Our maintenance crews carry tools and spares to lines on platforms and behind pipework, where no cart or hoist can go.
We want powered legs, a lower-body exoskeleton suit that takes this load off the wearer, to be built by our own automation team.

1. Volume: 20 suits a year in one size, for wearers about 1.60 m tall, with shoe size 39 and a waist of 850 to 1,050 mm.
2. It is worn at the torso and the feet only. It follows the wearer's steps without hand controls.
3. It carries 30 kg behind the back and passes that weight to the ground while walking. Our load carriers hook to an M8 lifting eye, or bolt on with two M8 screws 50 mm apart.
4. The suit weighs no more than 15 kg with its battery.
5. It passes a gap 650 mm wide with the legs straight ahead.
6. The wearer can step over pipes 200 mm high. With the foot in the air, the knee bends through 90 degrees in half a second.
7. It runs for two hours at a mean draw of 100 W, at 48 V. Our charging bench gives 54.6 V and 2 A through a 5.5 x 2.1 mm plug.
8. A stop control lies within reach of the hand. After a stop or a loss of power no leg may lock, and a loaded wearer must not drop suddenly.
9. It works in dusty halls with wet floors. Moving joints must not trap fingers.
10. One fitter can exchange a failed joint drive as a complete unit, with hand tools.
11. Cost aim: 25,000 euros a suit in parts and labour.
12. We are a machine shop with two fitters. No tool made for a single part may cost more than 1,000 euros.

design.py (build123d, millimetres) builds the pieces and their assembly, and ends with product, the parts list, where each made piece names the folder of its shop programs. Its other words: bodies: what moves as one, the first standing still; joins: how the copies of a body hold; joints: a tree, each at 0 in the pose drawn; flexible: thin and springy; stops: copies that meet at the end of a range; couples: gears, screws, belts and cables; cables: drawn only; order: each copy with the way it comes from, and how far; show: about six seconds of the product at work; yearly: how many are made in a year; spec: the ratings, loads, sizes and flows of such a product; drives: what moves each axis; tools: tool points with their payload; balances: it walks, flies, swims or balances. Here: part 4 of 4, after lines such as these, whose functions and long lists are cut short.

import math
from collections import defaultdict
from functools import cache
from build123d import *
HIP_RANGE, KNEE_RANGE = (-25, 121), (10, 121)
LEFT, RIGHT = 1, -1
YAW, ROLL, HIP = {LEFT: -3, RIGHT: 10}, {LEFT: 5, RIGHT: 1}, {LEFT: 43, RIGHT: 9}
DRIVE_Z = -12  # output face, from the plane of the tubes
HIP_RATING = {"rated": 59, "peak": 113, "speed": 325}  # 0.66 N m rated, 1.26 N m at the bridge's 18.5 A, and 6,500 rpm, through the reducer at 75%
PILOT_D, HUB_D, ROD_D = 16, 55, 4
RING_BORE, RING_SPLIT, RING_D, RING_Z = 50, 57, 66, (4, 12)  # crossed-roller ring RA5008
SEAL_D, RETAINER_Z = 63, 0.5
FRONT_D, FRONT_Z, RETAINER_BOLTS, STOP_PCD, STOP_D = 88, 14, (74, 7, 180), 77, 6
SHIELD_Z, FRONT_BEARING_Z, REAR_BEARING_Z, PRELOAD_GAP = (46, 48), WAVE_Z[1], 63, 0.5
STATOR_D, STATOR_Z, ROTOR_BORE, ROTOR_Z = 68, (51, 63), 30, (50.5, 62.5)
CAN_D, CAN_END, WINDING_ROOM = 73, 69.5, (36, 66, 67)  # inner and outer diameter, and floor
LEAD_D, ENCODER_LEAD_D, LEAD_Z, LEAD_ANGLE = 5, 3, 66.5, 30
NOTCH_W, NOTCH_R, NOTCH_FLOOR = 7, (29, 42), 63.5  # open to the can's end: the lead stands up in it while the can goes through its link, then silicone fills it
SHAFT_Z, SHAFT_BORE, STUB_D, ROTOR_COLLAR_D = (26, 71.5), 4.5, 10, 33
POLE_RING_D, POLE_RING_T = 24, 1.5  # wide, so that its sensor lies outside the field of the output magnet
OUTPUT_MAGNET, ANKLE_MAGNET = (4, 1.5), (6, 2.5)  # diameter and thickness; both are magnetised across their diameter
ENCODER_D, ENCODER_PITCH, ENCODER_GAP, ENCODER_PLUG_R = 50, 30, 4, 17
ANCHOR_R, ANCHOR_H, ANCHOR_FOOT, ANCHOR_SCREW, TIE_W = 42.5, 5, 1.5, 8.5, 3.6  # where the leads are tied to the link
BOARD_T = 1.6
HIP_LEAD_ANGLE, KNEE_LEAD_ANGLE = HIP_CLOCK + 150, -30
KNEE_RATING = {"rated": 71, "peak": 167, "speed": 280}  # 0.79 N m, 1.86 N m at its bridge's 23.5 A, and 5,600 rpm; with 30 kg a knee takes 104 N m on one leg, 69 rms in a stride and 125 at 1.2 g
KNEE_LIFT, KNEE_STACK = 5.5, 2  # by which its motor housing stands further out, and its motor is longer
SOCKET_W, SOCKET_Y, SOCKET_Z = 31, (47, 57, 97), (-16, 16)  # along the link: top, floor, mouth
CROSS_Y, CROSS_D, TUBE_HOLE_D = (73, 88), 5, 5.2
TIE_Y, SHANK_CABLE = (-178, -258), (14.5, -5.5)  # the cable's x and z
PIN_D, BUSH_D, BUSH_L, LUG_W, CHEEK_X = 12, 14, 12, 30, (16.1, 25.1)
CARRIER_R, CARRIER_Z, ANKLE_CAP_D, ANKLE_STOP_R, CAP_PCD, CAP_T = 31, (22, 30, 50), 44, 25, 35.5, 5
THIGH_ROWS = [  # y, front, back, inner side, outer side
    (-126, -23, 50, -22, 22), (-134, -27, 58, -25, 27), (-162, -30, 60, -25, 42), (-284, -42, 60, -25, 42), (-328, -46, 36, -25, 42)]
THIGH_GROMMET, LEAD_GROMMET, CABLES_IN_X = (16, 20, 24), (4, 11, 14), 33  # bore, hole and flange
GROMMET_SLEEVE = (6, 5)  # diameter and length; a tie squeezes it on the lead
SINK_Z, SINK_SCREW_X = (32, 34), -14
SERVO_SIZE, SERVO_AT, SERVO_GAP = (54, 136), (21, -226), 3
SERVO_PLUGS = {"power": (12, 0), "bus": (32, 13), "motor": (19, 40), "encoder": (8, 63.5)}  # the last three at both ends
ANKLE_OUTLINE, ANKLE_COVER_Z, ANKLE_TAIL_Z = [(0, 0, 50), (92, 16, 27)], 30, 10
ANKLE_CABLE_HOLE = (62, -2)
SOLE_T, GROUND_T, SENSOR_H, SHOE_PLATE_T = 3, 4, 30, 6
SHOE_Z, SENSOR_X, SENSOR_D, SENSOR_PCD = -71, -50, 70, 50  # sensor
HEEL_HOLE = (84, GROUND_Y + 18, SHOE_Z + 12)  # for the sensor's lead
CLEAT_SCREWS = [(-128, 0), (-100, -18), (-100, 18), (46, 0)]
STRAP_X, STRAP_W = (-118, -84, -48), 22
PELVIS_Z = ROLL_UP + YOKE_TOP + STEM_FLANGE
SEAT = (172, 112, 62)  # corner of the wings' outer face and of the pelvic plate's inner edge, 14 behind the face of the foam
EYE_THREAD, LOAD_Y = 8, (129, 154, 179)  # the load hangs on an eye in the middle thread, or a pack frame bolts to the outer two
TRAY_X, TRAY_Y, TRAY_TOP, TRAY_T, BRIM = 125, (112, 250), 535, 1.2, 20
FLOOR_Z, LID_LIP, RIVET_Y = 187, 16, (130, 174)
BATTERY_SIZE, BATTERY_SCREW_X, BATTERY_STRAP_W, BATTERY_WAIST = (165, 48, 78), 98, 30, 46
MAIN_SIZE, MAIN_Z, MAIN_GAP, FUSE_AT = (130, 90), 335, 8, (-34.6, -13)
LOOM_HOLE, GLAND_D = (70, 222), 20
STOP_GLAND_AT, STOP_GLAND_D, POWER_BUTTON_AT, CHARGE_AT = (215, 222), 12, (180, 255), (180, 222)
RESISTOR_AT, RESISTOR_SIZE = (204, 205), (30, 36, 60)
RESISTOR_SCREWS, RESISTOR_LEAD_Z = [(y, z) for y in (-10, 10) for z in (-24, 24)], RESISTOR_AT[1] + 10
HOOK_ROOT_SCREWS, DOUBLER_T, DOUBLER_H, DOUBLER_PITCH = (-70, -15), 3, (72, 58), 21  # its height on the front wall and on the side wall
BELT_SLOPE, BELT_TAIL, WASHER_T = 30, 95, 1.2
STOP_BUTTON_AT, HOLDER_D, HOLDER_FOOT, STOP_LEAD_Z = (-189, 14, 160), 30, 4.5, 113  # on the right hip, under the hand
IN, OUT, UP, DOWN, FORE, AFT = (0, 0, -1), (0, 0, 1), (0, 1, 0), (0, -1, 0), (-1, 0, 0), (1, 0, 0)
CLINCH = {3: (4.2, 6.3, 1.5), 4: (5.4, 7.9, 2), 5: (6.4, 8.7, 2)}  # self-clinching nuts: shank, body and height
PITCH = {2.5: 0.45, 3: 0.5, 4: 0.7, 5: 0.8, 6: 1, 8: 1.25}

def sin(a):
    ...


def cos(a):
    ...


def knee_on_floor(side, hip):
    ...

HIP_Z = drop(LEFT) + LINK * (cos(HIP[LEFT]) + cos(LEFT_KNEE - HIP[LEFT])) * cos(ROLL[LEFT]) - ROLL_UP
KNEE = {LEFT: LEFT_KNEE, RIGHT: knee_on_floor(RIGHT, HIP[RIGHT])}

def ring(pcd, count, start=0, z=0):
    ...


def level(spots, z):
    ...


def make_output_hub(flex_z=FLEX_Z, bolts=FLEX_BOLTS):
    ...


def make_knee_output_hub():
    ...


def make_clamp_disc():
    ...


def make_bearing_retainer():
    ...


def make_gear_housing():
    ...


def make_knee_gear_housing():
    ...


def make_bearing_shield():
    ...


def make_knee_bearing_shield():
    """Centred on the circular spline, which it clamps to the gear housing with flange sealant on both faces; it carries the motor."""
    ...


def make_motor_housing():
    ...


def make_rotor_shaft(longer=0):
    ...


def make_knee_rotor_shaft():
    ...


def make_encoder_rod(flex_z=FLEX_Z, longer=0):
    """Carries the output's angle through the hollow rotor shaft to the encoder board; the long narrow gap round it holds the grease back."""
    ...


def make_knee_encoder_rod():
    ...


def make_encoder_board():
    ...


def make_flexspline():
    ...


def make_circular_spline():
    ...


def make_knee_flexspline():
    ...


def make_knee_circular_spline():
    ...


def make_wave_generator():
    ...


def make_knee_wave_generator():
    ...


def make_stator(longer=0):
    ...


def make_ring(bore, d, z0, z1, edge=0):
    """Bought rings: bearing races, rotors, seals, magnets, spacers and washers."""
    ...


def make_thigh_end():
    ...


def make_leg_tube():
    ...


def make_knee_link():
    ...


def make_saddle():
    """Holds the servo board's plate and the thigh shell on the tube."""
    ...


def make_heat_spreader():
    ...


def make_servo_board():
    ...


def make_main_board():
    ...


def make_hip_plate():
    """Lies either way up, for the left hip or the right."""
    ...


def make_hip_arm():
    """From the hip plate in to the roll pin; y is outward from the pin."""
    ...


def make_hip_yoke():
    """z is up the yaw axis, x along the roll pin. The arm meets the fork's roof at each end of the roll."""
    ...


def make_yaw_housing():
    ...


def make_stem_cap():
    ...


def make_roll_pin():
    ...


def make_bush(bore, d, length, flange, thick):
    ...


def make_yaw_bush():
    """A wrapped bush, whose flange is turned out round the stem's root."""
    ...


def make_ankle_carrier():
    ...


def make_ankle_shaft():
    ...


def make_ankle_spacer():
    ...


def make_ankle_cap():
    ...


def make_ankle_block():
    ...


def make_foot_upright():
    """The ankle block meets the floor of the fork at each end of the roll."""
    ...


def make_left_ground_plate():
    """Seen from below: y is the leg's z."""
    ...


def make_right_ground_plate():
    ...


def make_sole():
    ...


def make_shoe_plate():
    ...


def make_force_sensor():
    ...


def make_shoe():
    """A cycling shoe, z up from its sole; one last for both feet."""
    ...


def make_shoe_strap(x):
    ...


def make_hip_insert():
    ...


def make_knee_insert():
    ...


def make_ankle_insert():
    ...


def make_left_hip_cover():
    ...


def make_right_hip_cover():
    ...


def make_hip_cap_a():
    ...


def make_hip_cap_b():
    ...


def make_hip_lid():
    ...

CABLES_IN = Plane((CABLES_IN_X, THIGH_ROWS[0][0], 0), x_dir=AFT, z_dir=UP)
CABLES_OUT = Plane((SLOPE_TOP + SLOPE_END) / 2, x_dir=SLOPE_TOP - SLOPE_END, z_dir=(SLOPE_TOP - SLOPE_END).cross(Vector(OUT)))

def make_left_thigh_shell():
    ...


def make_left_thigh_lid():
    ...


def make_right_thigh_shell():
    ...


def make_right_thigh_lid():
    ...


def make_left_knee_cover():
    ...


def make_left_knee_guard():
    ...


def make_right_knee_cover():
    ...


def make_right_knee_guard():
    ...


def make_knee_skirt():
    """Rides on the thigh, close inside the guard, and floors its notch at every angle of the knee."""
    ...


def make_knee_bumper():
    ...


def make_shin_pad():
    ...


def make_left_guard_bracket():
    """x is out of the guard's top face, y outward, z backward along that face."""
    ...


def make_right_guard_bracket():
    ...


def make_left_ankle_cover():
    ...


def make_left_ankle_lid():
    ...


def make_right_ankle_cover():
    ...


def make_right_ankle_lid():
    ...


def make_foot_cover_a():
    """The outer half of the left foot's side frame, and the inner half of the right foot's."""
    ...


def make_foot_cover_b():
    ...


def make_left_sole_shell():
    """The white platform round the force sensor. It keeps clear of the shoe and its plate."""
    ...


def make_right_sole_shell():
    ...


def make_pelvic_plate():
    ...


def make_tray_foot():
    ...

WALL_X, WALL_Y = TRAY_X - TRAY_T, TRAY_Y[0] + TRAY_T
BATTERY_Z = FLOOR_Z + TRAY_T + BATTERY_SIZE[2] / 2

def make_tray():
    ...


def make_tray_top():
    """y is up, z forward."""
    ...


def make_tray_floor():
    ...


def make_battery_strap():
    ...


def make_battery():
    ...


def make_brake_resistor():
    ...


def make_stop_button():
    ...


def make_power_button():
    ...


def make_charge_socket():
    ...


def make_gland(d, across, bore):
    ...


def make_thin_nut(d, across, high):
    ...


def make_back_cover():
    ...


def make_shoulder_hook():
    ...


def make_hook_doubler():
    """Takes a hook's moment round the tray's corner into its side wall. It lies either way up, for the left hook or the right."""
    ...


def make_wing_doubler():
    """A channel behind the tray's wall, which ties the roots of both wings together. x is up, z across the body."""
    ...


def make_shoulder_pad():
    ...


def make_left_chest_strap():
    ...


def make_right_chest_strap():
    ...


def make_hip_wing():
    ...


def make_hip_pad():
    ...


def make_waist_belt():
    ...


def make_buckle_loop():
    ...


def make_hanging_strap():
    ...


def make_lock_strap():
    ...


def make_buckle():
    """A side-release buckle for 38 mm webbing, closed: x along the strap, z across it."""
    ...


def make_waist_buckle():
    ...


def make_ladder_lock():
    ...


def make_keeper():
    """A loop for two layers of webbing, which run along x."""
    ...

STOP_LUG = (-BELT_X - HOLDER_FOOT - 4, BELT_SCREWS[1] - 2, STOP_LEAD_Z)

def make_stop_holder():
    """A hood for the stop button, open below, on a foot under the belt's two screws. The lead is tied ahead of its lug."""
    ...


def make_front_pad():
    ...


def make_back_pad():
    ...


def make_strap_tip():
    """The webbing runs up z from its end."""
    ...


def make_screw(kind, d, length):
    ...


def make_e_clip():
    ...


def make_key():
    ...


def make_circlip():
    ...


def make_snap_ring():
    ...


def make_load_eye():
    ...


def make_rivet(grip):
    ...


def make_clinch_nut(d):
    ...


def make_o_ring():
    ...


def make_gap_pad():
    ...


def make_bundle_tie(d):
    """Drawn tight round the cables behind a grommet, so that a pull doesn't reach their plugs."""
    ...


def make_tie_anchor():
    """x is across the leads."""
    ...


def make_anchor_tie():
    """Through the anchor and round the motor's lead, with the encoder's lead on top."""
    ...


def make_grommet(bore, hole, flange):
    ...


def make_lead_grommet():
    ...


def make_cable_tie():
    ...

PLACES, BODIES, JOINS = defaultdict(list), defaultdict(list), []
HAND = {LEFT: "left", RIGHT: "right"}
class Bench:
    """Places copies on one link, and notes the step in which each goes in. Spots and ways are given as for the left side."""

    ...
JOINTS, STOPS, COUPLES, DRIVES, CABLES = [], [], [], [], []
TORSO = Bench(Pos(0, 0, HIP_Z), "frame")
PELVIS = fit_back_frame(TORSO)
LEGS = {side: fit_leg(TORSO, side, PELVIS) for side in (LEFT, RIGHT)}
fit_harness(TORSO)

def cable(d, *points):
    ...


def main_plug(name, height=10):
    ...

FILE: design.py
def wire_leg(side):
    hip, thigh, shank, low, foot = LEGS[side]
    h, t, s, a, name = hip.through, thigh.through, shank.through, low.through, HAND[side]

    def plug(kind, end, height, way=None):
        x, y = SERVO_PLUGS[kind]
        return t((SERVO_AT[0] + x, SERVO_AT[1] + end * y, SINK_Z[0] - SERVO_GAP - BOARD_T - height), way or (OUT if end >= 0 else IN))

    def radial(bench, angle, radius, z, way):
        return bench.through((radius * cos(angle), radius * sin(angle), z), (way * cos(angle), way * sin(angle), 0))

    def port(plane, along, z):
        return t(plane.origin + plane.x_dir * along + Vector(0, 0, z), plane.z_dir * (1 if plane is CABLES_OUT else -1))

    sag = HIP_RANGE[1] - HIP[side]  # the loops hang lower the more of the hip's travel is left
    top, encoder_z, mouth = THIGH_ROWS[0][0], DRIVE_Z + CAN_END + ENCODER_GAP - 1.5, ENCODER_PLUG_R + 4
    for kind, d, shift, entry, height in (("power", 6, -2.5, (1, -4), 11), ("bus", 4, 3.2, (5, 1), 4.5)):
        first = main_plug(f"{name} {kind}", height)
        x, z = first[1][0], first[1][2] - HIP_Z
        cable(d, first, TORSO.through(((x + side * LOOM_HOLE[0]) / 2, 195, z - 18)),
              TORSO.through((side * (LOOM_HOLE[0] + shift), LOOM_HOLE[1], FLOOR_Z + 10), IN), TORSO.through((side * (LOOM_HOLE[0] + shift), LOOM_HOLE[1], FLOOR_Z - 22), IN),
              TORSO.through((side * (100 + shift), 216, PELVIS_Z)),
              TORSO.through((side * (142 + 1.5 * shift), 180, -12 - sag)), TORSO.through((side * (170 + 1.5 * shift), 108, -32 - sag)),
              t((entry[0] + 63, top + 52, entry[1] - 22)), port(CABLES_IN, *entry), t((CABLES_IN_X + entry[0], -180, entry[1] - 5), DOWN), plug(kind, 1, height))
    if side == LEFT:  # here the board lies with the knee's bridge upward, so the two motor leads pass each other
        to_hip_plug = [t((30, -160, 2), DOWN), t((24, -200, -4), DOWN), t((30, -244, -4)), plug("motor", -1, 15, OUT)]
        from_knee_plug = [plug("motor", 1, 15, IN), t((46, -206, -4), DOWN), t((49, -250, 2), DOWN), t((41, -284, 0), DOWN)]
    else:
        to_hip_plug, from_knee_plug = [t((34, -168, 0), DOWN), plug("motor", 1, 15)], [plug("motor", -1, 15), t((37, -284, -1), DOWN)]
    lead, tied = HIP_LEAD_ANGLE, DRIVE_Z + LEAD_Z + (LEAD_D + ENCODER_LEAD_D) / 2
    cable(LEAD_D, radial(hip, lead, CAN_D / 2 - 4, DRIVE_Z + LEAD_Z, 1), radial(hip, lead, ANCHOR_R + 2, DRIVE_Z + LEAD_Z, 1), h((60, 4, 42), (0.3, -0.1, -1)), h((68, 0, 18), (0.4, -0.3, -1)),
          h((98, 40 - 1.4 * sag, -54)), t((50, top + 36, 4)), port(CABLES_IN, 0, 4), *to_hip_plug)
    cable(ENCODER_LEAD_D, radial(hip, lead, mouth, encoder_z, 1), radial(hip, lead, ANCHOR_R + 2, tied, 1), h((63.5, 7.5, 44), (0.25, 0, -1)), h((69, 7, 18), (0.4, -0.3, -1)),
          h((104, 42 - 1.4 * sag, -50)), t((44, top + 38, -2)), port(CABLES_IN, -5, 0), t((27, -146, 0), DOWN), plug("encoder", 1, 4))
    lead, knee = KNEE_LEAD_ANGLE, Bench(shank.frame * Pos(0, 0, KNEE_LIFT), shank.body, side)
    cable(LEAD_D, *from_knee_plug, port(CABLES_OUT, 3, 0), t((104, -338, 4)), s((102, -40, 30)),
          radial(knee, lead, 62, DRIVE_Z + LEAD_Z, -1), radial(knee, lead, CAN_D / 2 - 4, DRIVE_Z + LEAD_Z, -1))
    cable(ENCODER_LEAD_D, plug("encoder", -1, 4), t((34, -299, 7)), port(CABLES_OUT, -2, 4.5), t((98, -340, 12)), s((100, -42, 40)),
          radial(knee, lead, 60, tied, -1), radial(knee, lead, ANCHOR_R, tied, -1), radial(knee, lead, mouth, encoder_z, -1))
    for bench, lead in ((hip, HIP_LEAD_ANGLE), (knee, KNEE_LEAD_ANGLE)):  # the winding's thermistor, round the encoder board to its second socket
        bow = [bench.through(ring(ENCODER_D + 12, 1, lead + turn, encoder_z)[0]) for turn in range(25, 160, 33)]
        cable(1.5, bench.through(ring(2 * NOTCH_R[0], 1, lead, DRIVE_Z + LEAD_Z)[0], OUT), *bow, radial(bench, lead + 180, mouth, encoder_z, -1))
    x, z = SHANK_CABLE
    board_z = CARRIER_Z[2] + CAP_T + ENCODER_GAP - 1.5
    cable(5, plug("bus", -1, 4), t((41, -262, -10), DOWN), t((34, -286, -8), DOWN), port(CABLES_OUT, -2.5, -3.5), t((112, -318, -34)), s((104, -104, -46)),
          s((x + 5, -146, z - 2), (-0.4, -1, 0.15)), s((x, TIE_Y[0], z), DOWN), s((x, TIE_Y[1], z), DOWN), a((21, 98, -5), (0.1, -1, 0)), a((22, 66, -3), (0.05, -1, 0.2)),
          a((40, 34, 26)), a((48, 14, 48)), a((30, 0, board_z), FORE), a((mouth, 0, board_z), FORE))
    heel = HEEL_HOLE[1:]
    cable(4, a((-mouth, 0, board_z), FORE), a((-35, -15, board_z - 1), DOWN), a((-8, -36, 50), AFT), a((42, -17, 56)),
          a((*ANKLE_CABLE_HOLE, ANKLE_COVER_Z + 8), IN), a((*ANKLE_CABLE_HOLE, ANKLE_COVER_Z - 3), IN), a((104, -22, -20)), foot.through((154, -78, -54)), foot.through((96, *heel), FORE),
          foot.through((HEEL_HOLE[0] - 5, *heel), FORE), foot.through((SENSOR_X + SENSOR_D / 2 - 2, *heel), FORE))


wire_leg(LEFT)
wire_leg(RIGHT)
BATTERY_TOP = BATTERY_Z + BATTERY_SIZE[2] / 2
BATTERY_Y = WALL_Y + BATTERY_SIZE[1] / 2 + 9
cable(8, main_plug("battery", 16), TORSO.through((49, BATTERY_Y, BATTERY_TOP + 26), IN), TORSO.through((49, BATTERY_Y, BATTERY_TOP + 8), IN))
cable(2.5, main_plug("thermistor", 4), TORSO.through((20, 176, MAIN_Z + 18)), TORSO.through((18, 176, BATTERY_TOP + 40)), TORSO.through((16, BATTERY_Y, BATTERY_TOP + 5), IN))
BY_WING = [TORSO.through((SEAT[2] - SEAT[0] - (SEAT[2] + 4) * cos(a), SEAT[1] - SEAT[2] + (SEAT[2] + 4) * sin(a), STOP_LEAD_Z), (-sin(a), -cos(a), 0)) for a in (40, 16)]
cable(4, main_plug("stop", 4), TORSO.through((-45, 185, 330)), TORSO.through((-70, 212, 250)), TORSO.through((10 - TRAY_X, *STOP_GLAND_AT), FORE), TORSO.through((-22 - TRAY_X, *STOP_GLAND_AT), FORE),
      TORSO.through((-160, 190, 200)), TORSO.through((-146, 135, 135)), *BY_WING, TORSO.through(STOP_LUG, DOWN),
      TORSO.through((STOP_BUTTON_AT[0] + 4, STOP_BUTTON_AT[1] + 16, STOP_LEAD_Z), DOWN), TORSO.through(Vector(STOP_BUTTON_AT) - Vector(0, 0, 32), OUT))
cable(3, main_plug("power", 4), TORSO.through((-10, 190, 300)), TORSO.through((-70, *POWER_BUTTON_AT), FORE), TORSO.through((28 - TRAY_X, *POWER_BUTTON_AT), FORE))
cable(3.5, TORSO.through((-54, BATTERY_Y, BATTERY_TOP + 6), OUT), TORSO.through((-50, 164, BATTERY_TOP + 22), UP), TORSO.through((-52, 184, 250), IN),
      TORSO.through((-80, *CHARGE_AT), FORE), TORSO.through((13 - TRAY_X, *CHARGE_AT), FORE))
for plug, d, height, rise in (("resistor", 4, 10, -2), ("cut-out", 2.5, 4, 3)):
    cable(d, main_plug(plug, height), TORSO.through((0, 200, 290 + 3 * rise)), *[TORSO.through((x, RESISTOR_AT[0], RESISTOR_LEAD_Z + rise), AFT) for x in (95, TRAY_X)])


# ======== Walking

def posture(side, hip, knee=None):
    """One leg at these angles, its sole as level as the ankle allows. Without a knee angle the foot stands on the floor."""
    knee, name = knee or knee_on_floor(side, hip) + 1, HAND[side]
    return {f"{name} hip": round(hip - HIP[side], 1), f"{name} knee": round(knee - KNEE[side], 1), f"{name} ankle": round(min(knee - hip, 46) - KNEE[side] + HIP[side], 1)}


def stride(swings, reach=(60, 92)):
    """One leg swings from behind to in front while the other carries."""
    keys = (((34, 94), 33), (reach, 21), ((HIP[LEFT],), HIP[RIGHT]))
    return [{"move": {**posture(swings, *free), **posture(-swings, carrying)}, "seconds": 0.5} for free, carrying in keys]


def sway(side, angle):
    return {f"{HAND[side]} {joint}": value for joint, value in (("hip yaw", angle), ("hip roll", -angle), ("ankle roll", -angle))}


SHOW = stride(RIGHT) + stride(LEFT) + stride(RIGHT, (88, 112)) + stride(LEFT, (88, 112))
for key, side in ((7, RIGHT), (10, LEFT)):
    SHOW[key]["move"].update(sway(side, 9))
    SHOW[key + 1]["move"].update(sway(side, 0))

REDUCER = "strain wave reducer, component set size 20, 120:1, 64 N m mean load, 113 N m repeated peak, 191 N m momentary, 6,500 rpm"
MOTOR = "frameless brushless motor 68 x 12 with winding thermistor, 48 V, 0.16 ohm, 0.66 N m at 9.7 A (15 W lost in the winding), 6,500 rpm, 2.0 N m peak"
KNEE_REDUCER = "strain wave reducer, lightweight component set size 25, 120:1, 108 N m mean load, 167 N m repeated peak, 304 N m momentary, 5,600 rpm"
KNEE_MOTOR = "frameless brushless motor 68 x 14 with winding thermistor, 48 V, 0.175 ohm, 0.79 N m at 10 A (17.5 W lost in the winding), 5,600 rpm, 2.3 N m peak"
CROSSED_ROLLER = "crossed roller bearing RA5008UU 50 x 66 x 8"
SHOE = "cycling shoe, size 39, with three straps and cleat nuts"
STOP_BUTTON = "emergency stop switch, latching, 16 mm, 2 NC, 60 V 1 A"
POWER_BUTTON = "push switch, latching, flush, 16 mm, 60 V 1 A"
GLAND = "cable gland M20 x 1.5 with a slit insert for a 6 and a 4 mm cable, and its locknut"
STOP_GLAND = "cable gland M12 x 1.5 for a 4 mm cable, and its locknut"


def panel_thread(d, pitch, end):
    """The bush of a panel part, which runs down from its face, or its nut, which stands up."""
    return [{"male": end < 0, "d": d, "pitch": pitch, "from": [0, 0, 0], "to": [0, 0, end]}]


def threads(spots, way, d, depth):
    return [{"male": False, "d": d, "pitch": PITCH[d], "from": list(spot), "to": list(Vector(spot) + Vector(way) * depth)} for spot in spots]


def copies(piece, shape):
    return [place * shape for place in PLACES[piece]]


if __name__ == "__main__":
    assembly = Compound(children=[
        *copies("Pelvic plate", make_pelvic_plate()),  # Pelvic plate
        *copies("Yaw housing", make_yaw_housing()),  # Yaw housing
        *copies("Tray foot", make_tray_foot()),  # Tray foot
        *copies("Tray", make_tray()),  # Tray
        *copies("Tray top", make_tray_top()),  # Tray top
        *copies("Tray floor", make_tray_floor()),  # Tray floor
        *copies("Battery strap", make_battery_strap()),  # Battery strap
        *copies("Main board", make_main_board()),  # Main board
        *copies("Back cover", make_back_cover()),  # Back cover
        *copies("Back pad", make_back_pad()),  # Back pad
        *copies("Shoulder hook", make_shoulder_hook()),  # Shoulder hook
        *copies("Hook doubler", make_hook_doubler()),  # Hook doubler
        *copies("Shoulder pad", make_shoulder_pad()),  # Shoulder pad
        *copies("Hip wing", make_hip_wing()),  # Hip wing
        *copies("Wing doubler", make_wing_doubler()),  # Wing doubler
        *copies("Stop holder", make_stop_holder()),  # Stop holder
        *copies("Hip pad", make_hip_pad()),  # Hip pad
        *copies("Front pad", make_front_pad()),  # Front pad
        *copies("Left chest strap", make_left_chest_strap()),  # Left chest strap
        *copies("Right chest strap", make_right_chest_strap()),  # Right chest strap
        *copies("Waist belt", make_waist_belt()),  # Waist belt
        *copies("Buckle loop", make_buckle_loop()),  # Buckle loop
        *copies("Hanging strap", make_hanging_strap()),  # Hanging strap
        *copies("Lock strap", make_lock_strap()),  # Lock strap
        *copies("Gear housing", make_gear_housing()),  # Gear housing
        *copies("Bearing retainer", make_bearing_retainer()),  # Bearing retainer
        *copies("Output hub", make_output_hub()),  # Output hub
        *copies("Clamp disc", make_clamp_disc()),  # Clamp disc
        *copies("Bearing shield", make_bearing_shield()),  # Bearing shield
        *copies("Motor housing", make_motor_housing()),  # Motor housing
        *copies("Rotor shaft", make_rotor_shaft()),  # Rotor shaft
        *copies("Encoder rod", make_encoder_rod()),  # Encoder rod
        *copies("Knee gear housing", make_knee_gear_housing()),  # Knee gear housing
        *copies("Knee output hub", make_knee_output_hub()),  # Knee output hub
        *copies("Knee bearing shield", make_knee_bearing_shield()),  # Knee bearing shield
        *copies("Knee rotor shaft", make_knee_rotor_shaft()),  # Knee rotor shaft
        *copies("Knee encoder rod", make_knee_encoder_rod()),  # Knee encoder rod
        *copies("Encoder board", make_encoder_board()),  # Encoder board
        *copies("Hip yoke", make_hip_yoke()),  # Hip yoke
        *copies("Stem cap", make_stem_cap()),  # Stem cap
        *copies("Roll pin", make_roll_pin()),  # Roll pin
        *copies("Hip arm", make_hip_arm()),  # Hip arm
        *copies("Hip plate", make_hip_plate()),  # Hip plate
        *copies("Thigh end", make_thigh_end()),  # Thigh end
        *copies("Leg tube", make_leg_tube()),  # Leg tube
        *copies("Saddle", make_saddle()),  # Saddle
        *copies("Heat spreader", make_heat_spreader()),  # Heat spreader
        *copies("Servo board", make_servo_board()),  # Servo board
        *copies("Knee link", make_knee_link()),  # Knee link
        *copies("Left guard bracket", make_left_guard_bracket()),  # Left guard bracket
        *copies("Right guard bracket", make_right_guard_bracket()),  # Right guard bracket
        *copies("Ankle carrier", make_ankle_carrier()),  # Ankle carrier
        *copies("Ankle shaft", make_ankle_shaft()),  # Ankle shaft
        *copies("Ankle spacer", make_ankle_spacer()),  # Ankle spacer
        *copies("Ankle cap", make_ankle_cap()),  # Ankle cap
        *copies("Ankle block", make_ankle_block()),  # Ankle block
        *copies("Foot upright", make_foot_upright()),  # Foot upright
        *copies("Left ground plate", make_left_ground_plate()),  # Left ground plate
        *copies("Right ground plate", make_right_ground_plate()),  # Right ground plate
        *copies("Sole", make_sole()),  # Sole
        *copies("Shoe plate", make_shoe_plate()),  # Shoe plate
        *copies("Left hip cover", make_left_hip_cover()),  # Left hip cover
        *copies("Right hip cover", make_right_hip_cover()),  # Right hip cover
        *copies("Left thigh shell", make_left_thigh_shell()),  # Left thigh shell
        *copies("Right thigh shell", make_right_thigh_shell()),  # Right thigh shell
        *copies("Left thigh lid", make_left_thigh_lid()),  # Left thigh lid
        *copies("Right thigh lid", make_right_thigh_lid()),  # Right thigh lid
        *copies("Left knee cover", make_left_knee_cover()),  # Left knee cover
        *copies("Right knee cover", make_right_knee_cover()),  # Right knee cover
        *copies("Left knee guard", make_left_knee_guard()),  # Left knee guard
        *copies("Right knee guard", make_right_knee_guard()),  # Right knee guard
        *copies("Left ankle cover", make_left_ankle_cover()),  # Left ankle cover
        *copies("Right ankle cover", make_right_ankle_cover()),  # Right ankle cover
        *copies("Left ankle lid", make_left_ankle_lid()),  # Left ankle lid
        *copies("Right ankle lid", make_right_ankle_lid()),  # Right ankle lid
        *copies("Left sole shell", make_left_sole_shell()),  # Left sole shell
        *copies("Right sole shell", make_right_sole_shell()),  # Right sole shell
        *copies("Hip cap A", make_hip_cap_a()),  # Hip cap A
        *copies("Hip cap B", make_hip_cap_b()),  # Hip cap B
        *copies("Foot cover A", make_foot_cover_a()),  # Foot cover A
        *copies("Foot cover B", make_foot_cover_b()),  # Foot cover B
        *copies("Hip lid", make_hip_lid()),  # Hip lid
        *copies("Hip insert", make_hip_insert()),  # Hip insert
        *copies("Knee insert", make_knee_insert()),  # Knee insert
        *copies("Ankle insert", make_ankle_insert()),  # Ankle insert
        *copies("Knee skirt", make_knee_skirt()),  # Knee skirt
        *copies("Knee bumper", make_knee_bumper()),  # Knee bumper
        *copies("Shin pad", make_shin_pad()),  # Shin pad
        *copies("Flexspline", make_flexspline()),  # Flexspline
        *copies("Circular spline", make_circular_spline()),  # Circular spline
        *copies("Wave generator", make_wave_generator()),  # Wave generator
        *copies("Motor stator", make_stator()),  # Motor stator
        *copies("Motor rotor", make_ring(ROTOR_BORE, 41, *ROTOR_Z)),  # Motor rotor
        *copies("Knee flexspline", make_knee_flexspline()),  # Knee flexspline
        *copies("Knee circular spline", make_knee_circular_spline()),  # Knee circular spline
        *copies("Knee wave generator", make_knee_wave_generator()),  # Knee wave generator
        *copies("Knee motor stator", make_stator(KNEE_STACK)),  # Knee motor stator
        *copies("Knee motor rotor", make_ring(ROTOR_BORE, 41, ROTOR_Z[0], ROTOR_Z[1] + KNEE_STACK)),  # Knee motor rotor
        *copies("Crossed roller outer", make_ring(RING_SPLIT + 0.1, RING_D, *RING_Z, 0.3)),  # Crossed roller outer
        *copies("Crossed roller inner", make_ring(RING_BORE, RING_SPLIT, *RING_Z, 0.3)),  # Crossed roller inner
        *copies("Output seal", make_ring(HUB_D, SEAL_D, RETAINER_Z, RETAINER_Z + 3)),  # Output seal
        *copies("O-ring", make_o_ring()),  # O-ring
        *copies("Bearing 6800 outer", make_ring(13, 19, 0, 5, 0.3)),  # Bearing 6800 outer
        *copies("Bearing 6800 inner", make_ring(10, 12.9, 0, 5)),  # Bearing 6800 inner
        *copies("Bearing 6801 outer", make_ring(15, 21, 0, 5, 0.3)),  # Bearing 6801 outer
        *copies("Bearing 6801 inner", make_ring(12, 14.9, 0, 5)),  # Bearing 6801 inner
        *copies("Bearing 6001 outer", make_ring(17.2, 28, 0, 8, 0.3)),  # Bearing 6001 outer
        *copies("Bearing 6001 inner", make_ring(12, 17.1, 0, 8)),  # Bearing 6001 inner
        *copies("Rotor magnet", make_ring(8, POLE_RING_D, SHAFT_Z[1] - POLE_RING_T, SHAFT_Z[1])),  # Rotor magnet
        *copies("Output magnet", make_ring(0, OUTPUT_MAGNET[0], 0, OUTPUT_MAGNET[1], 0.15)),  # Output magnet
        *copies("Ankle magnet", make_ring(0, ANKLE_MAGNET[0], 0, ANKLE_MAGNET[1], 0.15)),  # Ankle magnet
        *copies("Encoder spacer", make_ring(2.7, 5, 0, ENCODER_GAP)),  # Encoder spacer
        *copies("Gap pad", make_gap_pad()),  # Gap pad
        *copies("Roll bush", make_bush(PIN_D, BUSH_D, BUSH_L, 20, 1)),  # Roll bush
        *copies("Yaw bush", make_yaw_bush()),  # Yaw bush
        *copies("Force sensor", make_force_sensor()),  # Force sensor
        *copies("Shoe", make_shoe()),  # Shoe
        *copies("Toe strap", make_shoe_strap(STRAP_X[0])),  # Toe strap
        *copies("Middle strap", make_shoe_strap(STRAP_X[1])),  # Middle strap
        *copies("Instep strap", make_shoe_strap(STRAP_X[2])),  # Instep strap
        *copies("Battery", make_battery()),  # Battery
        *copies("Brake resistor", make_brake_resistor()),  # Brake resistor
        *copies("Stop button", make_stop_button()),  # Stop button
        *copies("Stop button nut", make_ring(16, 22, 0, 4, 0.3)),  # Stop button nut
        *copies("Power button", make_power_button()),  # Power button
        *copies("Power button nut", make_ring(16, 22, 0, 4, 0.3)),  # Power button nut
        *copies("Charge socket", make_charge_socket()),  # Charge socket
        *copies("Charge socket nut", make_thin_nut(8, 13, 4)),  # Charge socket nut
        *copies("Loom gland", make_gland(GLAND_D, 24, 12)),  # Loom gland
        *copies("Gland nut", make_thin_nut(GLAND_D, 24, 5)),  # Gland nut
        *copies("Stop gland", make_gland(STOP_GLAND_D, 15, LEAD_GROMMET[0])),  # Stop gland
        *copies("Stop gland nut", make_thin_nut(STOP_GLAND_D, 17, 5)),  # Stop gland nut
        *copies("Bundle tie", make_bundle_tie(14.6)),  # Bundle tie
        *copies("Thigh grommet", make_grommet(*THIGH_GROMMET)),  # Thigh grommet
        *copies("Cable tie", make_cable_tie()),  # Cable tie
        *copies("Lead grommet", make_lead_grommet()),  # Lead grommet
        *copies("Lead tie", make_bundle_tie(GROMMET_SLEEVE[0])),  # Lead tie
        *copies("Stop lead tie", make_bundle_tie(LEAD_GROMMET[0])),  # Stop lead tie
        *copies("Tie anchor", make_tie_anchor()),  # Tie anchor
        *copies("Anchor tie", make_anchor_tie()),  # Anchor tie
        *copies("Buckle", make_buckle()),  # Buckle
        *copies("Waist buckle", make_waist_buckle()),  # Waist buckle
        *copies("Ladder lock", make_ladder_lock()),  # Ladder lock
        *copies("Keeper", make_keeper()),  # Keeper
        *copies("Strap tip", make_strap_tip()),  # Strap tip
        *copies("Stop pin", make_ring(0, STOP_D, 0, 18, 0.6)),  # Stop pin
        *copies("Dowel 4x12", make_ring(0, 4, 0, 12, 0.4)),  # Dowel 4x12
        *copies("Dowel 5x12", make_ring(0, 5, 0, 12, 0.5)),  # Dowel 5x12
        *copies("Dowel 5x16", make_ring(0, 5, 0, 16, 0.5)),  # Dowel 5x16
        *copies("Spring pin", make_ring(3.1, CROSS_D + 0.04, 0, SOCKET_Z[1] - SOCKET_Z[0], 0.4)),  # Spring pin
        *copies("Wave washer", make_ring(15.8, 18.8, 0, PRELOAD_GAP)),  # Wave washer
        *copies("E-clip", make_e_clip()),  # E-clip
        *copies("Key", make_key()),  # Key
        *copies("Circlip", make_circlip()),  # Circlip
        *copies("Snap ring", make_snap_ring()),  # Snap ring
        *copies("Load eye", make_load_eye()),  # Load eye
        *copies("Washer", make_ring(5.3, 15, 0, WASHER_T)),  # Washer
        *copies("Rivet", make_rivet(2 * TRAY_T)),  # Rivet
        *copies("Doubler rivet", make_rivet(TRAY_T + DOUBLER_T)),  # Doubler rivet
        *copies("Clinch nut M3", make_clinch_nut(3)),  # Clinch nut M3
        *copies("Clinch nut M4", make_clinch_nut(4)),  # Clinch nut M4
        *copies("Clinch nut M5", make_clinch_nut(5)),  # Clinch nut M5
        *copies("Standoff M3x5", make_ring(3, CLINCH[3][0], 0, 5)),  # Standoff M3x5
        *copies("Standoff M3x8", make_ring(3, CLINCH[3][0], 0, 8)),  # Standoff M3x8
        *copies("Button screw M2.5x10", make_screw("ISO7380", 2.5, 10)),  # Button screw M2.5x10
        *copies("Button screw M3x10", make_screw("ISO7380", 3, 10)),  # Button screw M3x10
        *copies("Button screw M3x6", make_screw("ISO7380", 3, 6)),  # Button screw M3x6
        *copies("Button screw M3x8", make_screw("ISO7380", 3, 8)),  # Button screw M3x8
        *copies("Button screw M4x6", make_screw("ISO7380", 4, 6)),  # Button screw M4x6
        *copies("Button screw M4x8", make_screw("ISO7380", 4, 8)),  # Button screw M4x8
        *copies("Button screw M5x10", make_screw("ISO7380", 5, 10)),  # Button screw M5x10
        *copies("Button screw M5x12", make_screw("ISO7380", 5, 12)),  # Button screw M5x12
        *copies("Button screw M5x8", make_screw("ISO7380", 5, 8)),  # Button screw M5x8
        *copies("Button screw M6x16", make_screw("ISO7380", 6, 16)),  # Button screw M6x16
        *copies("Cap screw M3x12", make_screw("ISO4762", 3, 12)),  # Cap screw M3x12
        *copies("Cap screw M4x16", make_screw("ISO4762", 4, 16)),  # Cap screw M4x16
        *copies("Cap screw M4x18", make_screw("ISO4762", 4, 18)),  # Cap screw M4x18
        *copies("Cap screw M4x20", make_screw("ISO4762", 4, 20)),  # Cap screw M4x20
        *copies("Cap screw M5x12", make_screw("ISO4762", 5, 12)),  # Cap screw M5x12
        *copies("Cap screw M6x25", make_screw("ISO4762", 6, 25)),  # Cap screw M6x25
        *copies("Sunk screw M3x10", make_screw("ISO10642", 3, 10)),  # Sunk screw M3x10
        *copies("Sunk screw M4x10", make_screw("ISO10642", 4, 10)),  # Sunk screw M4x10
        *copies("Sunk screw M4x12", make_screw("ISO10642", 4, 12)),  # Sunk screw M4x12
        *copies("Sunk screw M4x20", make_screw("ISO10642", 4, 20)),  # Sunk screw M4x20
        *copies("Sunk screw M5x16", make_screw("ISO10642", 5, 16)),  # Sunk screw M5x16
        *copies("Sunk screw M6x20", make_screw("ISO10642", 6, 20)),  # Sunk screw M6x20
        *copies("Tapping screw 2.9x13", make_screw("TAPPING", 2.9, 13)),  # Tapping screw 2.9x13
        *copies("Tapping screw 2.9x9.5", make_screw("TAPPING", 2.9, 9.5)),  # Tapping screw 2.9x9.5
    ])

product = {
    "name": "Powered legs (lower-body exoskeleton)",
    "yearly": 20,
    "balances": True,  # it walks, but its wearer keeps the balance
    "pieces": {
        "Pelvic plate": {"folder": "pelvic_plate", "material": "aluminium 7075-T6", "finish": "aluminium"},
        "Yaw housing": {"folder": "yaw_housing", "material": "aluminium 7075-T6", "finish": "black paint"},
        "Tray foot": {"folder": "tray_foot", "material": "aluminium 6061-T6", "finish": "aluminium"},
        "Tray": {"folder": "tray", "material": "aluminium 5052-H32", "finish": "black paint"},
        "Tray top": {"folder": "tray_top", "material": "aluminium 5052-H32", "finish": "black paint"},
        "Tray floor": {"folder": "tray_floor", "material": "aluminium 5052-H32", "finish": "black paint"},
        "Battery strap": {"folder": "battery_strap", "material": "aluminium 5052-H32", "finish": "aluminium"},
        "Main board": {"folder": "main_board", "material": "FR4", "finish": "green plastic"},
        "Back cover": {"folder": "back_cover", "material": "ABS", "finish": "white plastic", "inside": "black paint"},
        "Back pad": {"folder": "back_pad", "material": "foam", "finish": "black foam"},
        "Shoulder hook": {"folder": "shoulder_hook", "material": "aluminium 7075-T6", "finish": "black paint"},
        "Hook doubler": {"folder": "hook_doubler", "material": "aluminium 5052-H32", "finish": "aluminium"},
        "Shoulder pad": {"folder": "shoulder_pad", "material": "foam", "finish": "black foam"},
        "Hip wing": {"folder": "hip_wing", "material": "aluminium 6061-T6", "finish": "black paint"},
        "Wing doubler": {"folder": "wing_doubler", "material": "aluminium 5052-H32", "finish": "black paint"},
        "Stop holder": {"folder": "stop_holder", "material": "PA12", "finish": "black paint"},
        "Hip pad": {"folder": "hip_pad", "material": "foam", "finish": "black foam"},
        "Front pad": {"folder": "front_pad", "material": "fabric", "finish": "#1c1a20 fabric"},
        "Left chest strap": {"folder": "left_chest_strap", "material": "fabric", "finish": "#1c1a20 fabric"},
        "Right chest strap": {"folder": "right_chest_strap", "material": "fabric", "finish": "#1c1a20 fabric"},
        "Waist belt": {"folder": "waist_belt", "material": "fabric", "finish": "#1c1a20 fabric"},
        "Buckle loop": {"folder": "buckle_loop", "material": "fabric", "finish": "#1c1a20 fabric"},
        "Hanging strap": {"folder": "hanging_strap", "material": "fabric", "finish": "#1c1a20 fabric"},

        "Lock strap": {"folder": "lock_strap", "material": "fabric", "finish": "#1c1a20 fabric"},
        "Gear housing": {"folder": "gear_housing", "material": "aluminium 7075-T6", "finish": "aluminium"},
        "Bearing retainer": {"folder": "bearing_retainer", "material": "aluminium 7075-T6", "finish": "aluminium"},
        "Output hub": {"folder": "output_hub", "material": "aluminium 7075-T6", "finish": "aluminium"},
        "Clamp disc": {"folder": "clamp_disc", "material": "aluminium 7075-T6", "finish": "aluminium"},
        "Bearing shield": {"folder": "bearing_shield", "material": "aluminium 7075-T6", "finish": "aluminium"},
        "Motor housing": {"folder": "motor_housing", "material": "aluminium 7075-T6", "finish": "aluminium"},
        "Rotor shaft": {"folder": "rotor_shaft", "material": "aluminium 7075-T6", "finish": "aluminium"},
        "Encoder rod": {"folder": "encoder_rod", "material": "stainless steel 303", "finish": "stainless steel"},
        "Knee gear housing": {"folder": "knee_gear_housing", "material": "aluminium 7075-T6", "finish": "aluminium"},
        "Knee output hub": {"folder": "knee_output_hub", "material": "aluminium 7075-T6", "finish": "aluminium"},
        "Knee bearing shield": {"folder": "knee_bearing_shield", "material": "aluminium 7075-T6", "finish": "aluminium"},
        "Knee rotor shaft": {"folder": "knee_rotor_shaft", "material": "aluminium 7075-T6", "finish": "aluminium"},
        "Knee encoder rod": {"folder": "knee_encoder_rod", "material": "stainless steel 303", "finish": "stainless steel"},
        "Encoder board": {"folder": "encoder_board", "material": "FR4", "finish": "green plastic"},
        "Hip yoke": {"folder": "hip_yoke", "material": "aluminium 7075-T6", "finish": "aluminium"},
        "Stem cap": {"folder": "stem_cap", "material": "aluminium 7075-T6", "finish": "aluminium"},
        "Roll pin": {"folder": "roll_pin", "material": "alloy steel 42CrMo4", "finish": "nickel"},
        "Hip arm": {"folder": "hip_arm", "material": "aluminium 7075-T6", "finish": "aluminium"},
        "Hip plate": {"folder": "hip_plate", "material": "aluminium 7075-T6", "finish": "aluminium"},
        "Thigh end": {"folder": "thigh_end", "material": "aluminium 7075-T6", "finish": "aluminium"},
        "Leg tube": {"folder": "leg_tube", "material": "aluminium 7075-T6", "finish": "polished aluminium"},
        "Saddle": {"folder": "saddle", "material": "aluminium 6061-T6", "finish": "aluminium"},
        "Heat spreader": {"folder": "heat_spreader", "material": "aluminium 5052-H32", "finish": "aluminium"},
        "Servo board": {"folder": "servo_board", "material": "FR4", "finish": "green plastic"},
        "Knee link": {"folder": "knee_link", "material": "aluminium 7075-T6", "finish": "aluminium"},
        "Left guard bracket": {"folder": "left_guard_bracket", "material": "aluminium 5052-H32", "finish": "aluminium"},
        "Right guard bracket": {"folder": "right_guard_bracket", "material": "aluminium 5052-H32", "finish": "aluminium"},
        "Ankle carrier": {"folder": "ankle_carrier", "material": "aluminium 7075-T6", "finish": "aluminium"},
        "Ankle shaft": {"folder": "ankle_shaft", "material": "stainless steel 303", "finish": "stainless steel"},
        "Ankle spacer": {"folder": "ankle_spacer", "material": "stainless steel 303", "finish": "stainless steel"},
        "Ankle cap": {"folder": "ankle_cap", "material": "aluminium 7075-T6", "finish": "aluminium"},
        "Ankle block": {"folder": "ankle_block", "material": "aluminium 7075-T6", "finish": "aluminium"},
        "Foot upright": {"folder": "foot_upright", "material": "aluminium 7075-T6", "finish": "aluminium"},
        "Left ground plate": {"folder": "left_ground_plate", "material": "aluminium 7075-T6", "finish": "black paint"},
        "Right ground plate": {"folder": "right_ground_plate", "material": "aluminium 7075-T6", "finish": "black paint"},
        "Sole": {"folder": "sole", "material": "rubber", "finish": "black rubber"},
        "Shoe plate": {"folder": "shoe_plate", "material": "aluminium 7075-T6", "finish": "black paint"},
        "Left hip cover": {"folder": "left_hip_cover", "material": "PA12", "finish": "white paint"},
        "Right hip cover": {"folder": "right_hip_cover", "material": "PA12", "finish": "white paint"},
        "Left thigh shell": {"folder": "left_thigh_shell", "material": "PA12", "finish": "white paint"},
        "Right thigh shell": {"folder": "right_thigh_shell", "material": "PA12", "finish": "white paint"},
        "Left thigh lid": {"folder": "left_thigh_lid", "material": "PA12", "finish": "white paint"},
        "Right thigh lid": {"folder": "right_thigh_lid", "material": "PA12", "finish": "white paint"},
        "Left knee cover": {"folder": "left_knee_cover", "material": "PA12", "finish": "white paint"},
        "Right knee cover": {"folder": "right_knee_cover", "material": "PA12", "finish": "white paint"},
        "Left knee guard": {"folder": "left_knee_guard", "material": "PA12", "finish": "white paint"},
        "Right knee guard": {"folder": "right_knee_guard", "material": "PA12", "finish": "white paint"},
        "Left ankle cover": {"folder": "left_ankle_cover", "material": "PA12", "finish": "white paint"},
        "Right ankle cover": {"folder": "right_ankle_cover", "material": "PA12", "finish": "white paint"},
        "Left ankle lid": {"folder": "left_ankle_lid", "material": "PA12", "finish": "white paint"},
        "Right ankle lid": {"folder": "right_ankle_lid", "material": "PA12", "finish": "white paint"},
        "Left sole shell": {"folder": "left_sole_shell", "material": "PA12", "finish": "white paint"},
        "Right sole shell": {"folder": "right_sole_shell", "material": "PA12", "finish": "white paint"},
        "Hip cap A": {"folder": "hip_cap_a", "material": "PA12", "finish": "white paint"},
        "Hip cap B": {"folder": "hip_cap_b", "material": "PA12", "finish": "white paint"},
        "Foot cover A": {"folder": "foot_cover_a", "material": "PA12", "finish": "white paint"},
        "Foot cover B": {"folder": "foot_cover_b", "material": "PA12", "finish": "white paint"},
        "Hip lid": {"folder": "hip_lid", "material": "ABS", "finish": "black plastic"},
        "Hip insert": {"folder": "hip_insert", "material": "acrylic", "finish": "black plastic"},
        "Knee insert": {"folder": "knee_insert", "material": "acrylic", "finish": "black plastic"},
        "Ankle insert": {"folder": "ankle_insert", "material": "acrylic", "finish": "black plastic"},
        "Knee skirt": {"folder": "knee_skirt", "material": "PA12", "finish": "white paint"},
        "Knee bumper": {"folder": "knee_bumper", "material": "rubber", "finish": "black rubber"},
        "Shin pad": {"folder": "shin_pad", "material": "foam", "finish": "black foam"},
        "Flexspline": {"bought": REDUCER, "finish": "steel", "material": "steel", "grams": 45},
        "Circular spline": {"bought": REDUCER, "finish": "steel", "material": "steel", "grams": 100},
        "Wave generator": {"bought": REDUCER, "finish": "steel", "material": "steel", "grams": 135},
        "Motor stator": {"bought": MOTOR, "finish": "copper", "material": "electrical steel", "grams": 165},
        "Motor rotor": {"bought": MOTOR, "finish": "steel", "material": "steel", "grams": 50},
        "Knee flexspline": {"bought": KNEE_REDUCER, "finish": "steel", "material": "steel", "grams": 60},
        "Knee circular spline": {"bought": KNEE_REDUCER, "finish": "steel", "material": "steel", "grams": 110},
        "Knee wave generator": {"bought": KNEE_REDUCER, "finish": "steel", "material": "steel", "grams": 125},
        "Knee motor stator": {"bought": KNEE_MOTOR, "finish": "copper", "material": "electrical steel", "grams": 190},
        "Knee motor rotor": {"bought": KNEE_MOTOR, "finish": "steel", "material": "steel", "grams": 58},
        "Crossed roller outer": {"bought": CROSSED_ROLLER, "finish": "steel", "material": "steel", "grams": 45},
        "Crossed roller inner": {"bought": CROSSED_ROLLER, "finish": "steel", "material": "steel", "grams": 35},
        "Output seal": {"bought": "shaft sealing ring 55 x 63 x 3, NBR", "finish": "black rubber", "material": "rubber NBR", "grams": 4},
        "O-ring": {"bought": "ORING 70x1"},
        "Bearing 6800 outer": {"bought": "BEARING 6800"},
        "Bearing 6800 inner": {"bought": "BEARING 6800"},
        "Bearing 6801 outer": {"bought": "BEARING 6801"},
        "Bearing 6801 inner": {"bought": "BEARING 6801"},
        "Bearing 6001 outer": {"bought": "BEARING 6001"},
        "Bearing 6001 inner": {"bought": "BEARING 6001"},
        "Rotor magnet": {"bought": "multipole ring magnet 8 x 24 x 1.5, bonded NdFeB", "finish": "dark grey plastic", "material": "neodymium", "grams": 3.6},
        "Output magnet": {"bought": "diametric disc magnet 4 x 1.5, NdFeB N42H", "finish": "nickel", "material": "neodymium", "grams": 0.14},
        "Ankle magnet": {"bought": "diametric disc magnet 6 x 2.5, NdFeB N35H", "finish": "nickel", "material": "neodymium", "grams": 0.53},
        "Encoder spacer": {"bought": "spacer 2.7 x 5 x 4", "finish": "brass", "material": "brass", "grams": 0.5},
        "Gap pad": {"bought": "thermal gap pad 16 x 40 x 3.5", "finish": "grey rubber", "material": "silicone", "grams": 5.8},
        "Roll bush": {"bought": "flanged plain bearing 12 x 14 x 12, PTFE-lined", "finish": "bronze", "material": "bronze", "grams": 5},
        "Yaw bush": {"bought": "flanged plain bearing 25 x 28 x 11.5, PTFE-lined", "finish": "steel", "material": "bronze", "grams": 14},
        "Force sensor": {"bought": "six-axis force sensor 70 x 30, 1500 N, 100 N m, CAN, 12 V 0.6 W", "finish": "aluminium", "material": "aluminium", "grams": 190, "threads": threads(ring(SENSOR_PCD, 4, 45), OUT, 4, 8) + threads(ring(SENSOR_PCD, 4, 45, SENSOR_H), IN, 4, 8)},
        "Shoe": {"bought": SHOE, "finish": "black plastic", "material": "leather", "grams": 270, "threads": threads(level(CLEAT_SCREWS, 0), OUT, 5, 8)},
        "Toe strap": {"bought": SHOE, "finish": "#b4b0a6 plastic", "material": "leather", "grams": 4},
        "Middle strap": {"bought": SHOE, "finish": "#b4b0a6 plastic", "material": "leather", "grams": 4},
        "Instep strap": {"bought": SHOE, "finish": "#b4b0a6 plastic", "material": "leather", "grams": 4},
        "Battery": {"bought": "lithium-ion battery pack 13S1P 21700, 48 V 5 Ah 45 A, with protection board and thermistor", "finish": "blue plastic", "material": "ABS", "grams": 1050},
        "Brake resistor": {"bought": "aluminium-housed braking resistor 10 ohm 50 W, with a thermal cut-out that opens at 70 C", "finish": "aluminium", "material": "aluminium", "grams": 110, "threads": threads([(0, y, z) for y, z in RESISTOR_SCREWS], AFT, 4, 9)},
        "Stop button": {"bought": STOP_BUTTON, "finish": "red plastic", "material": "PA6", "grams": 24, "threads": panel_thread(16, 1, -14)},
        "Stop button nut": {"bought": STOP_BUTTON, "finish": "black plastic", "material": "PA6", "grams": 1, "threads": panel_thread(16, 1, 4)},
        "Power button": {"bought": POWER_BUTTON, "finish": "black plastic", "material": "PA6", "grams": 9, "threads": panel_thread(16, 1, -14)},
        "Power button nut": {"bought": POWER_BUTTON, "finish": "black plastic", "material": "PA6", "grams": 1, "threads": panel_thread(16, 1, 4)},
        "Charge socket": {"bought": "JACK 5.5x2.1"},
        "Charge socket nut": {"bought": "ISO4035 M8x1"},
        "Loom gland": {"bought": GLAND, "finish": "black plastic", "material": "PA6", "grams": 8, "threads": panel_thread(GLAND_D, 1.5, -8)},
        "Gland nut": {"bought": GLAND, "finish": "black plastic", "material": "PA6", "grams": 1.5, "threads": panel_thread(GLAND_D, 1.5, 5)},
        "Stop gland": {"bought": STOP_GLAND, "finish": "black plastic", "material": "PA6", "grams": 4, "threads": panel_thread(STOP_GLAND_D, 1.5, -8)},
        "Stop gland nut": {"bought": STOP_GLAND, "finish": "black plastic", "material": "PA6", "grams": 0.8, "threads": panel_thread(STOP_GLAND_D, 1.5, 5)},
        "Bundle tie": {"bought": "cable tie 3.6 x 140", "finish": "white plastic", "material": "PA6", "grams": 0.3, "flexible": True},
        "Thigh grommet": {"bought": "rubber grommet 16 x 20 x 1.5", "finish": "black rubber", "material": "rubber", "grams": 1.4},
        "Cable tie": {"bought": "cable tie 3.6 x 140", "finish": "white plastic", "material": "PA6", "grams": 0.6, "flexible": True},
        "Lead grommet": {"bought": "split rubber sleeve grommet 4 x 11 x 1.5", "finish": "black rubber", "material": "rubber", "grams": 0.8},
        "Lead tie": {"bought": "cable tie 3.6 x 140", "finish": "white plastic", "material": "PA6", "grams": 0.2, "flexible": True},
        "Stop lead tie": {"bought": "cable tie 3.6 x 100, black", "finish": "black plastic", "material": "PA6", "grams": 0.2, "flexible": True},
        "Tie anchor": {"bought": "screw-on cable tie anchor for M3", "finish": "white plastic", "material": "PA6", "grams": 0.4},
        "Anchor tie": {"bought": "cable tie 3.6 x 140", "finish": "white plastic", "material": "PA6", "grams": 0.2, "flexible": True},
        "Buckle": {"bought": "side-release buckle for 38 mm webbing", "finish": "#26242a plastic", "material": "acetal (POM)", "grams": 20},
        "Waist buckle": {"bought": "side-release buckle for 38 mm webbing, with a ladder lock", "finish": "#26242a plastic", "material": "acetal (POM)", "grams": 22},
        "Ladder lock": {"bought": "ladder lock for 38 mm webbing", "finish": "#26242a plastic", "material": "acetal (POM)", "grams": 6},
        "Keeper": {"bought": "elastic keeper loop for 38 mm webbing", "finish": "#26242a fabric", "material": "fabric", "grams": 1, "flexible": True},
        "Strap tip": {"bought": "crimp-on webbing tip 38 mm", "finish": "nickel", "material": "brass", "grams": 5},
        "Stop pin": {"bought": "hardened dowel pin 6 m6 x 18, ISO 8734", "finish": "steel", "material": "bearing steel 100Cr6", "grams": 4},
        "Dowel 4x12": {"bought": "hardened dowel pin 4 m6 x 12, ISO 8734", "finish": "steel", "material": "bearing steel 100Cr6", "grams": 1.2},
        "Dowel 5x12": {"bought": "hardened dowel pin 5 m6 x 12, ISO 8734", "finish": "steel", "material": "bearing steel 100Cr6", "grams": 1.8},
        "Dowel 5x16": {"bought": "hardened dowel pin 5 m6 x 16, ISO 8734", "finish": "steel", "material": "bearing steel 100Cr6", "grams": 2.4},
        "Spring pin": {"bought": "coiled spring pin 5 x 32, ISO 8750, 5.3 across when free", "finish": "steel", "material": "spring steel", "grams": 3.3},
        "Wave washer": {"bought": "wave spring washer 15.8 x 18.8 for a 6800 bearing, 1.4 high when free, 60 N at 0.5", "finish": "steel", "material": "spring steel", "grams": 0.2},
        "E-clip": {"bought": "DIN6799 9"},
        "Key": {"bought": "parallel key 3 x 3 x 8, DIN 6885 A", "finish": "steel", "material": "steel", "grams": 0.5},
        "Circlip": {"bought": "circlip 10 x 1, DIN 471", "finish": "steel", "material": "spring steel", "grams": 0.4},
        "Snap ring": {"bought": "snap ring for a 21 mm bore, SB 21, 1 thick", "finish": "steel", "material": "spring steel", "grams": 0.8},
        "Load eye": {"bought": "lifting eye bolt M8, DIN 580, 140 kg", "finish": "steel", "material": "steel", "grams": 50, "threads": panel_thread(EYE_THREAD, PITCH[EYE_THREAD], -13)},
        "Washer": {"bought": "large washer 5.3 x 15 x 1.2, ISO 7093", "finish": "stainless steel", "material": "stainless steel 304", "grams": 1.5},
        "Rivet": {"bought": "RIVET 4x2.4"},
        "Doubler rivet": {"bought": "RIVET 4x4.2"},
        "Clinch nut M3": {"bought": "CLINCH M3"},
        "Clinch nut M4": {"bought": "CLINCH M4"},
        "Clinch nut M5": {"bought": "CLINCH M5"},
        "Standoff M3x5": {"bought": "STANDOFF M3x5"},
        "Standoff M3x8": {"bought": "STANDOFF M3x8"},
        "Button screw M2.5x10": {"bought": "ISO7380 M2.5x10"},
        "Button screw M3x10": {"bought": "ISO7380 M3x10"},
        "Button screw M3x6": {"bought": "ISO7380 M3x6"},
        "Button screw M3x8": {"bought": "ISO7380 M3x8"},
        "Button screw M4x6": {"bought": "ISO7380 M4x6"},
        "Button screw M4x8": {"bought": "ISO7380 M4x8"},
        "Button screw M5x10": {"bought": "ISO7380 M5x10"},
        "Button screw M5x12": {"bought": "ISO7380 M5x12"},
        "Button screw M5x8": {"bought": "ISO7380 M5x8"},
        "Button screw M6x16": {"bought": "ISO7380 M6x16"},
        "Cap screw M3x12": {"bought": "ISO4762 M3x12"},
        "Cap screw M4x16": {"bought": "ISO4762 M4x16"},
        "Cap screw M4x18": {"bought": "ISO4762 M4x18"},
        "Cap screw M4x20": {"bought": "ISO4762 M4x20"},
        "Cap screw M5x12": {"bought": "ISO4762 M5x12"},
        "Cap screw M6x25": {"bought": "ISO4762 M6x25"},
        "Sunk screw M3x10": {"bought": "ISO10642 M3x10"},
        "Sunk screw M4x10": {"bought": "ISO10642 M4x10"},
        "Sunk screw M4x12": {"bought": "ISO10642 M4x12"},
        "Sunk screw M4x20": {"bought": "ISO10642 M4x20"},
        "Sunk screw M5x16": {"bought": "ISO10642 M5x16"},
        "Sunk screw M6x20": {"bought": "ISO10642 M6x20"},
        "Tapping screw 2.9x13": {"bought": "TAPPING 2.9x13"},
        "Tapping screw 2.9x9.5": {"bought": "TAPPING 2.9x9.5"},
    },
    "bodies": dict(BODIES),
    "joins": JOINS,
    "joints": sorted(JOINTS, key=lambda joint: "rotor" in joint["name"]),
    "stops": STOPS,
    "couples": COUPLES,
    "drives": DRIVES,
    # Supply: the 48 V 5 Ah pack (45 A) feeds the main board through an 8 mm lead (2 x 4 mm2) and a 40 A fuse. A 54.6 V 2 A charger reaches its protection board by the side socket.
    # Logic rail, 48 V: through a 1 A fuse and the power button. The main and servo boards make 12 V and 3.3 V from it, also after a stop.
    # Motor rail, 48 V 40 A: through the precharge resistor, then a DC contactor (40 A at 450 V); one 6 mm lead (2 x 2.5 mm2) to each servo board.
    #   Four motors at rated torque and full speed draw 39 A, and all four at peak torque and 120 degrees a second 39 A; each servo board limits its draw to 20 A.
    #   Braking energy that the pack can't take goes into the 10 ohm resistor, whose cut-out (2.5 mm lead) lies in the contactor's coil circuit.
    # Stop button (4 mm lead): one contact opens the contactor's coil, the other the 12 V of all gate drivers. No processor takes part in either.
    #   That 12 V also passes a relay that drops with the contactor: so the power button, the cut-out and a supply under 35 V (fuse, pack trip) stop it in the same way.
    # Bus cables (4 mm): the logic rail, CAN and the gate drivers' stop loop, from the main board to each servo board. The main board reads the pack's thermistor and its own motion sensor.
    # Motors, 9.7 A (hip) and 10 A (knee) rated, 18.5 A (hip) and 23.5 A (knee) peak, the hips held to 70 N m in walking: one three-phase bridge each on the thigh's servo board, by a 5 mm lead (3 x 1 mm2, PTFE). There are no brakes.
    #   Without the gate drivers' 12 V the hips swing free and the knees straighten freely. A knee that bends is damped through two resistors, with 27 A and 265 N m at most,
    #   also with no supply at all: the load sinks at about 33 degrees a second on two legs and 60 on one. The processor lifts the damper while that foot carries nothing.
    # Encoders, 3.3 V: each drive's board reads rotor and output, by a 3 mm lead to the servo board; the winding's thermistor plugs into its second socket.
    # Ankle cable (5 mm): the ankle's encoder, and 12 V and CAN, which go on by a 4 mm lead to the sole's force sensor.
    "cables": CABLES,
    "order": TORSO.steps,
    "show": SHOW,
    "tools": [{"on": "Load eye-1", "at": TORSO.point((0, LOAD_Y[1], PELVIS_Z - 30)), "payload_kg": 30}],
    "spec": {"grams": 15000, "volts": 48, "watts": 100, "run_hours": 2,
             "loads": [{"joint": f"left {joint}", "newton_metres": rating["peak"]} for joint, rating in (("hip", HIP_RATING), ("knee", KNEE_RATING))]},
}
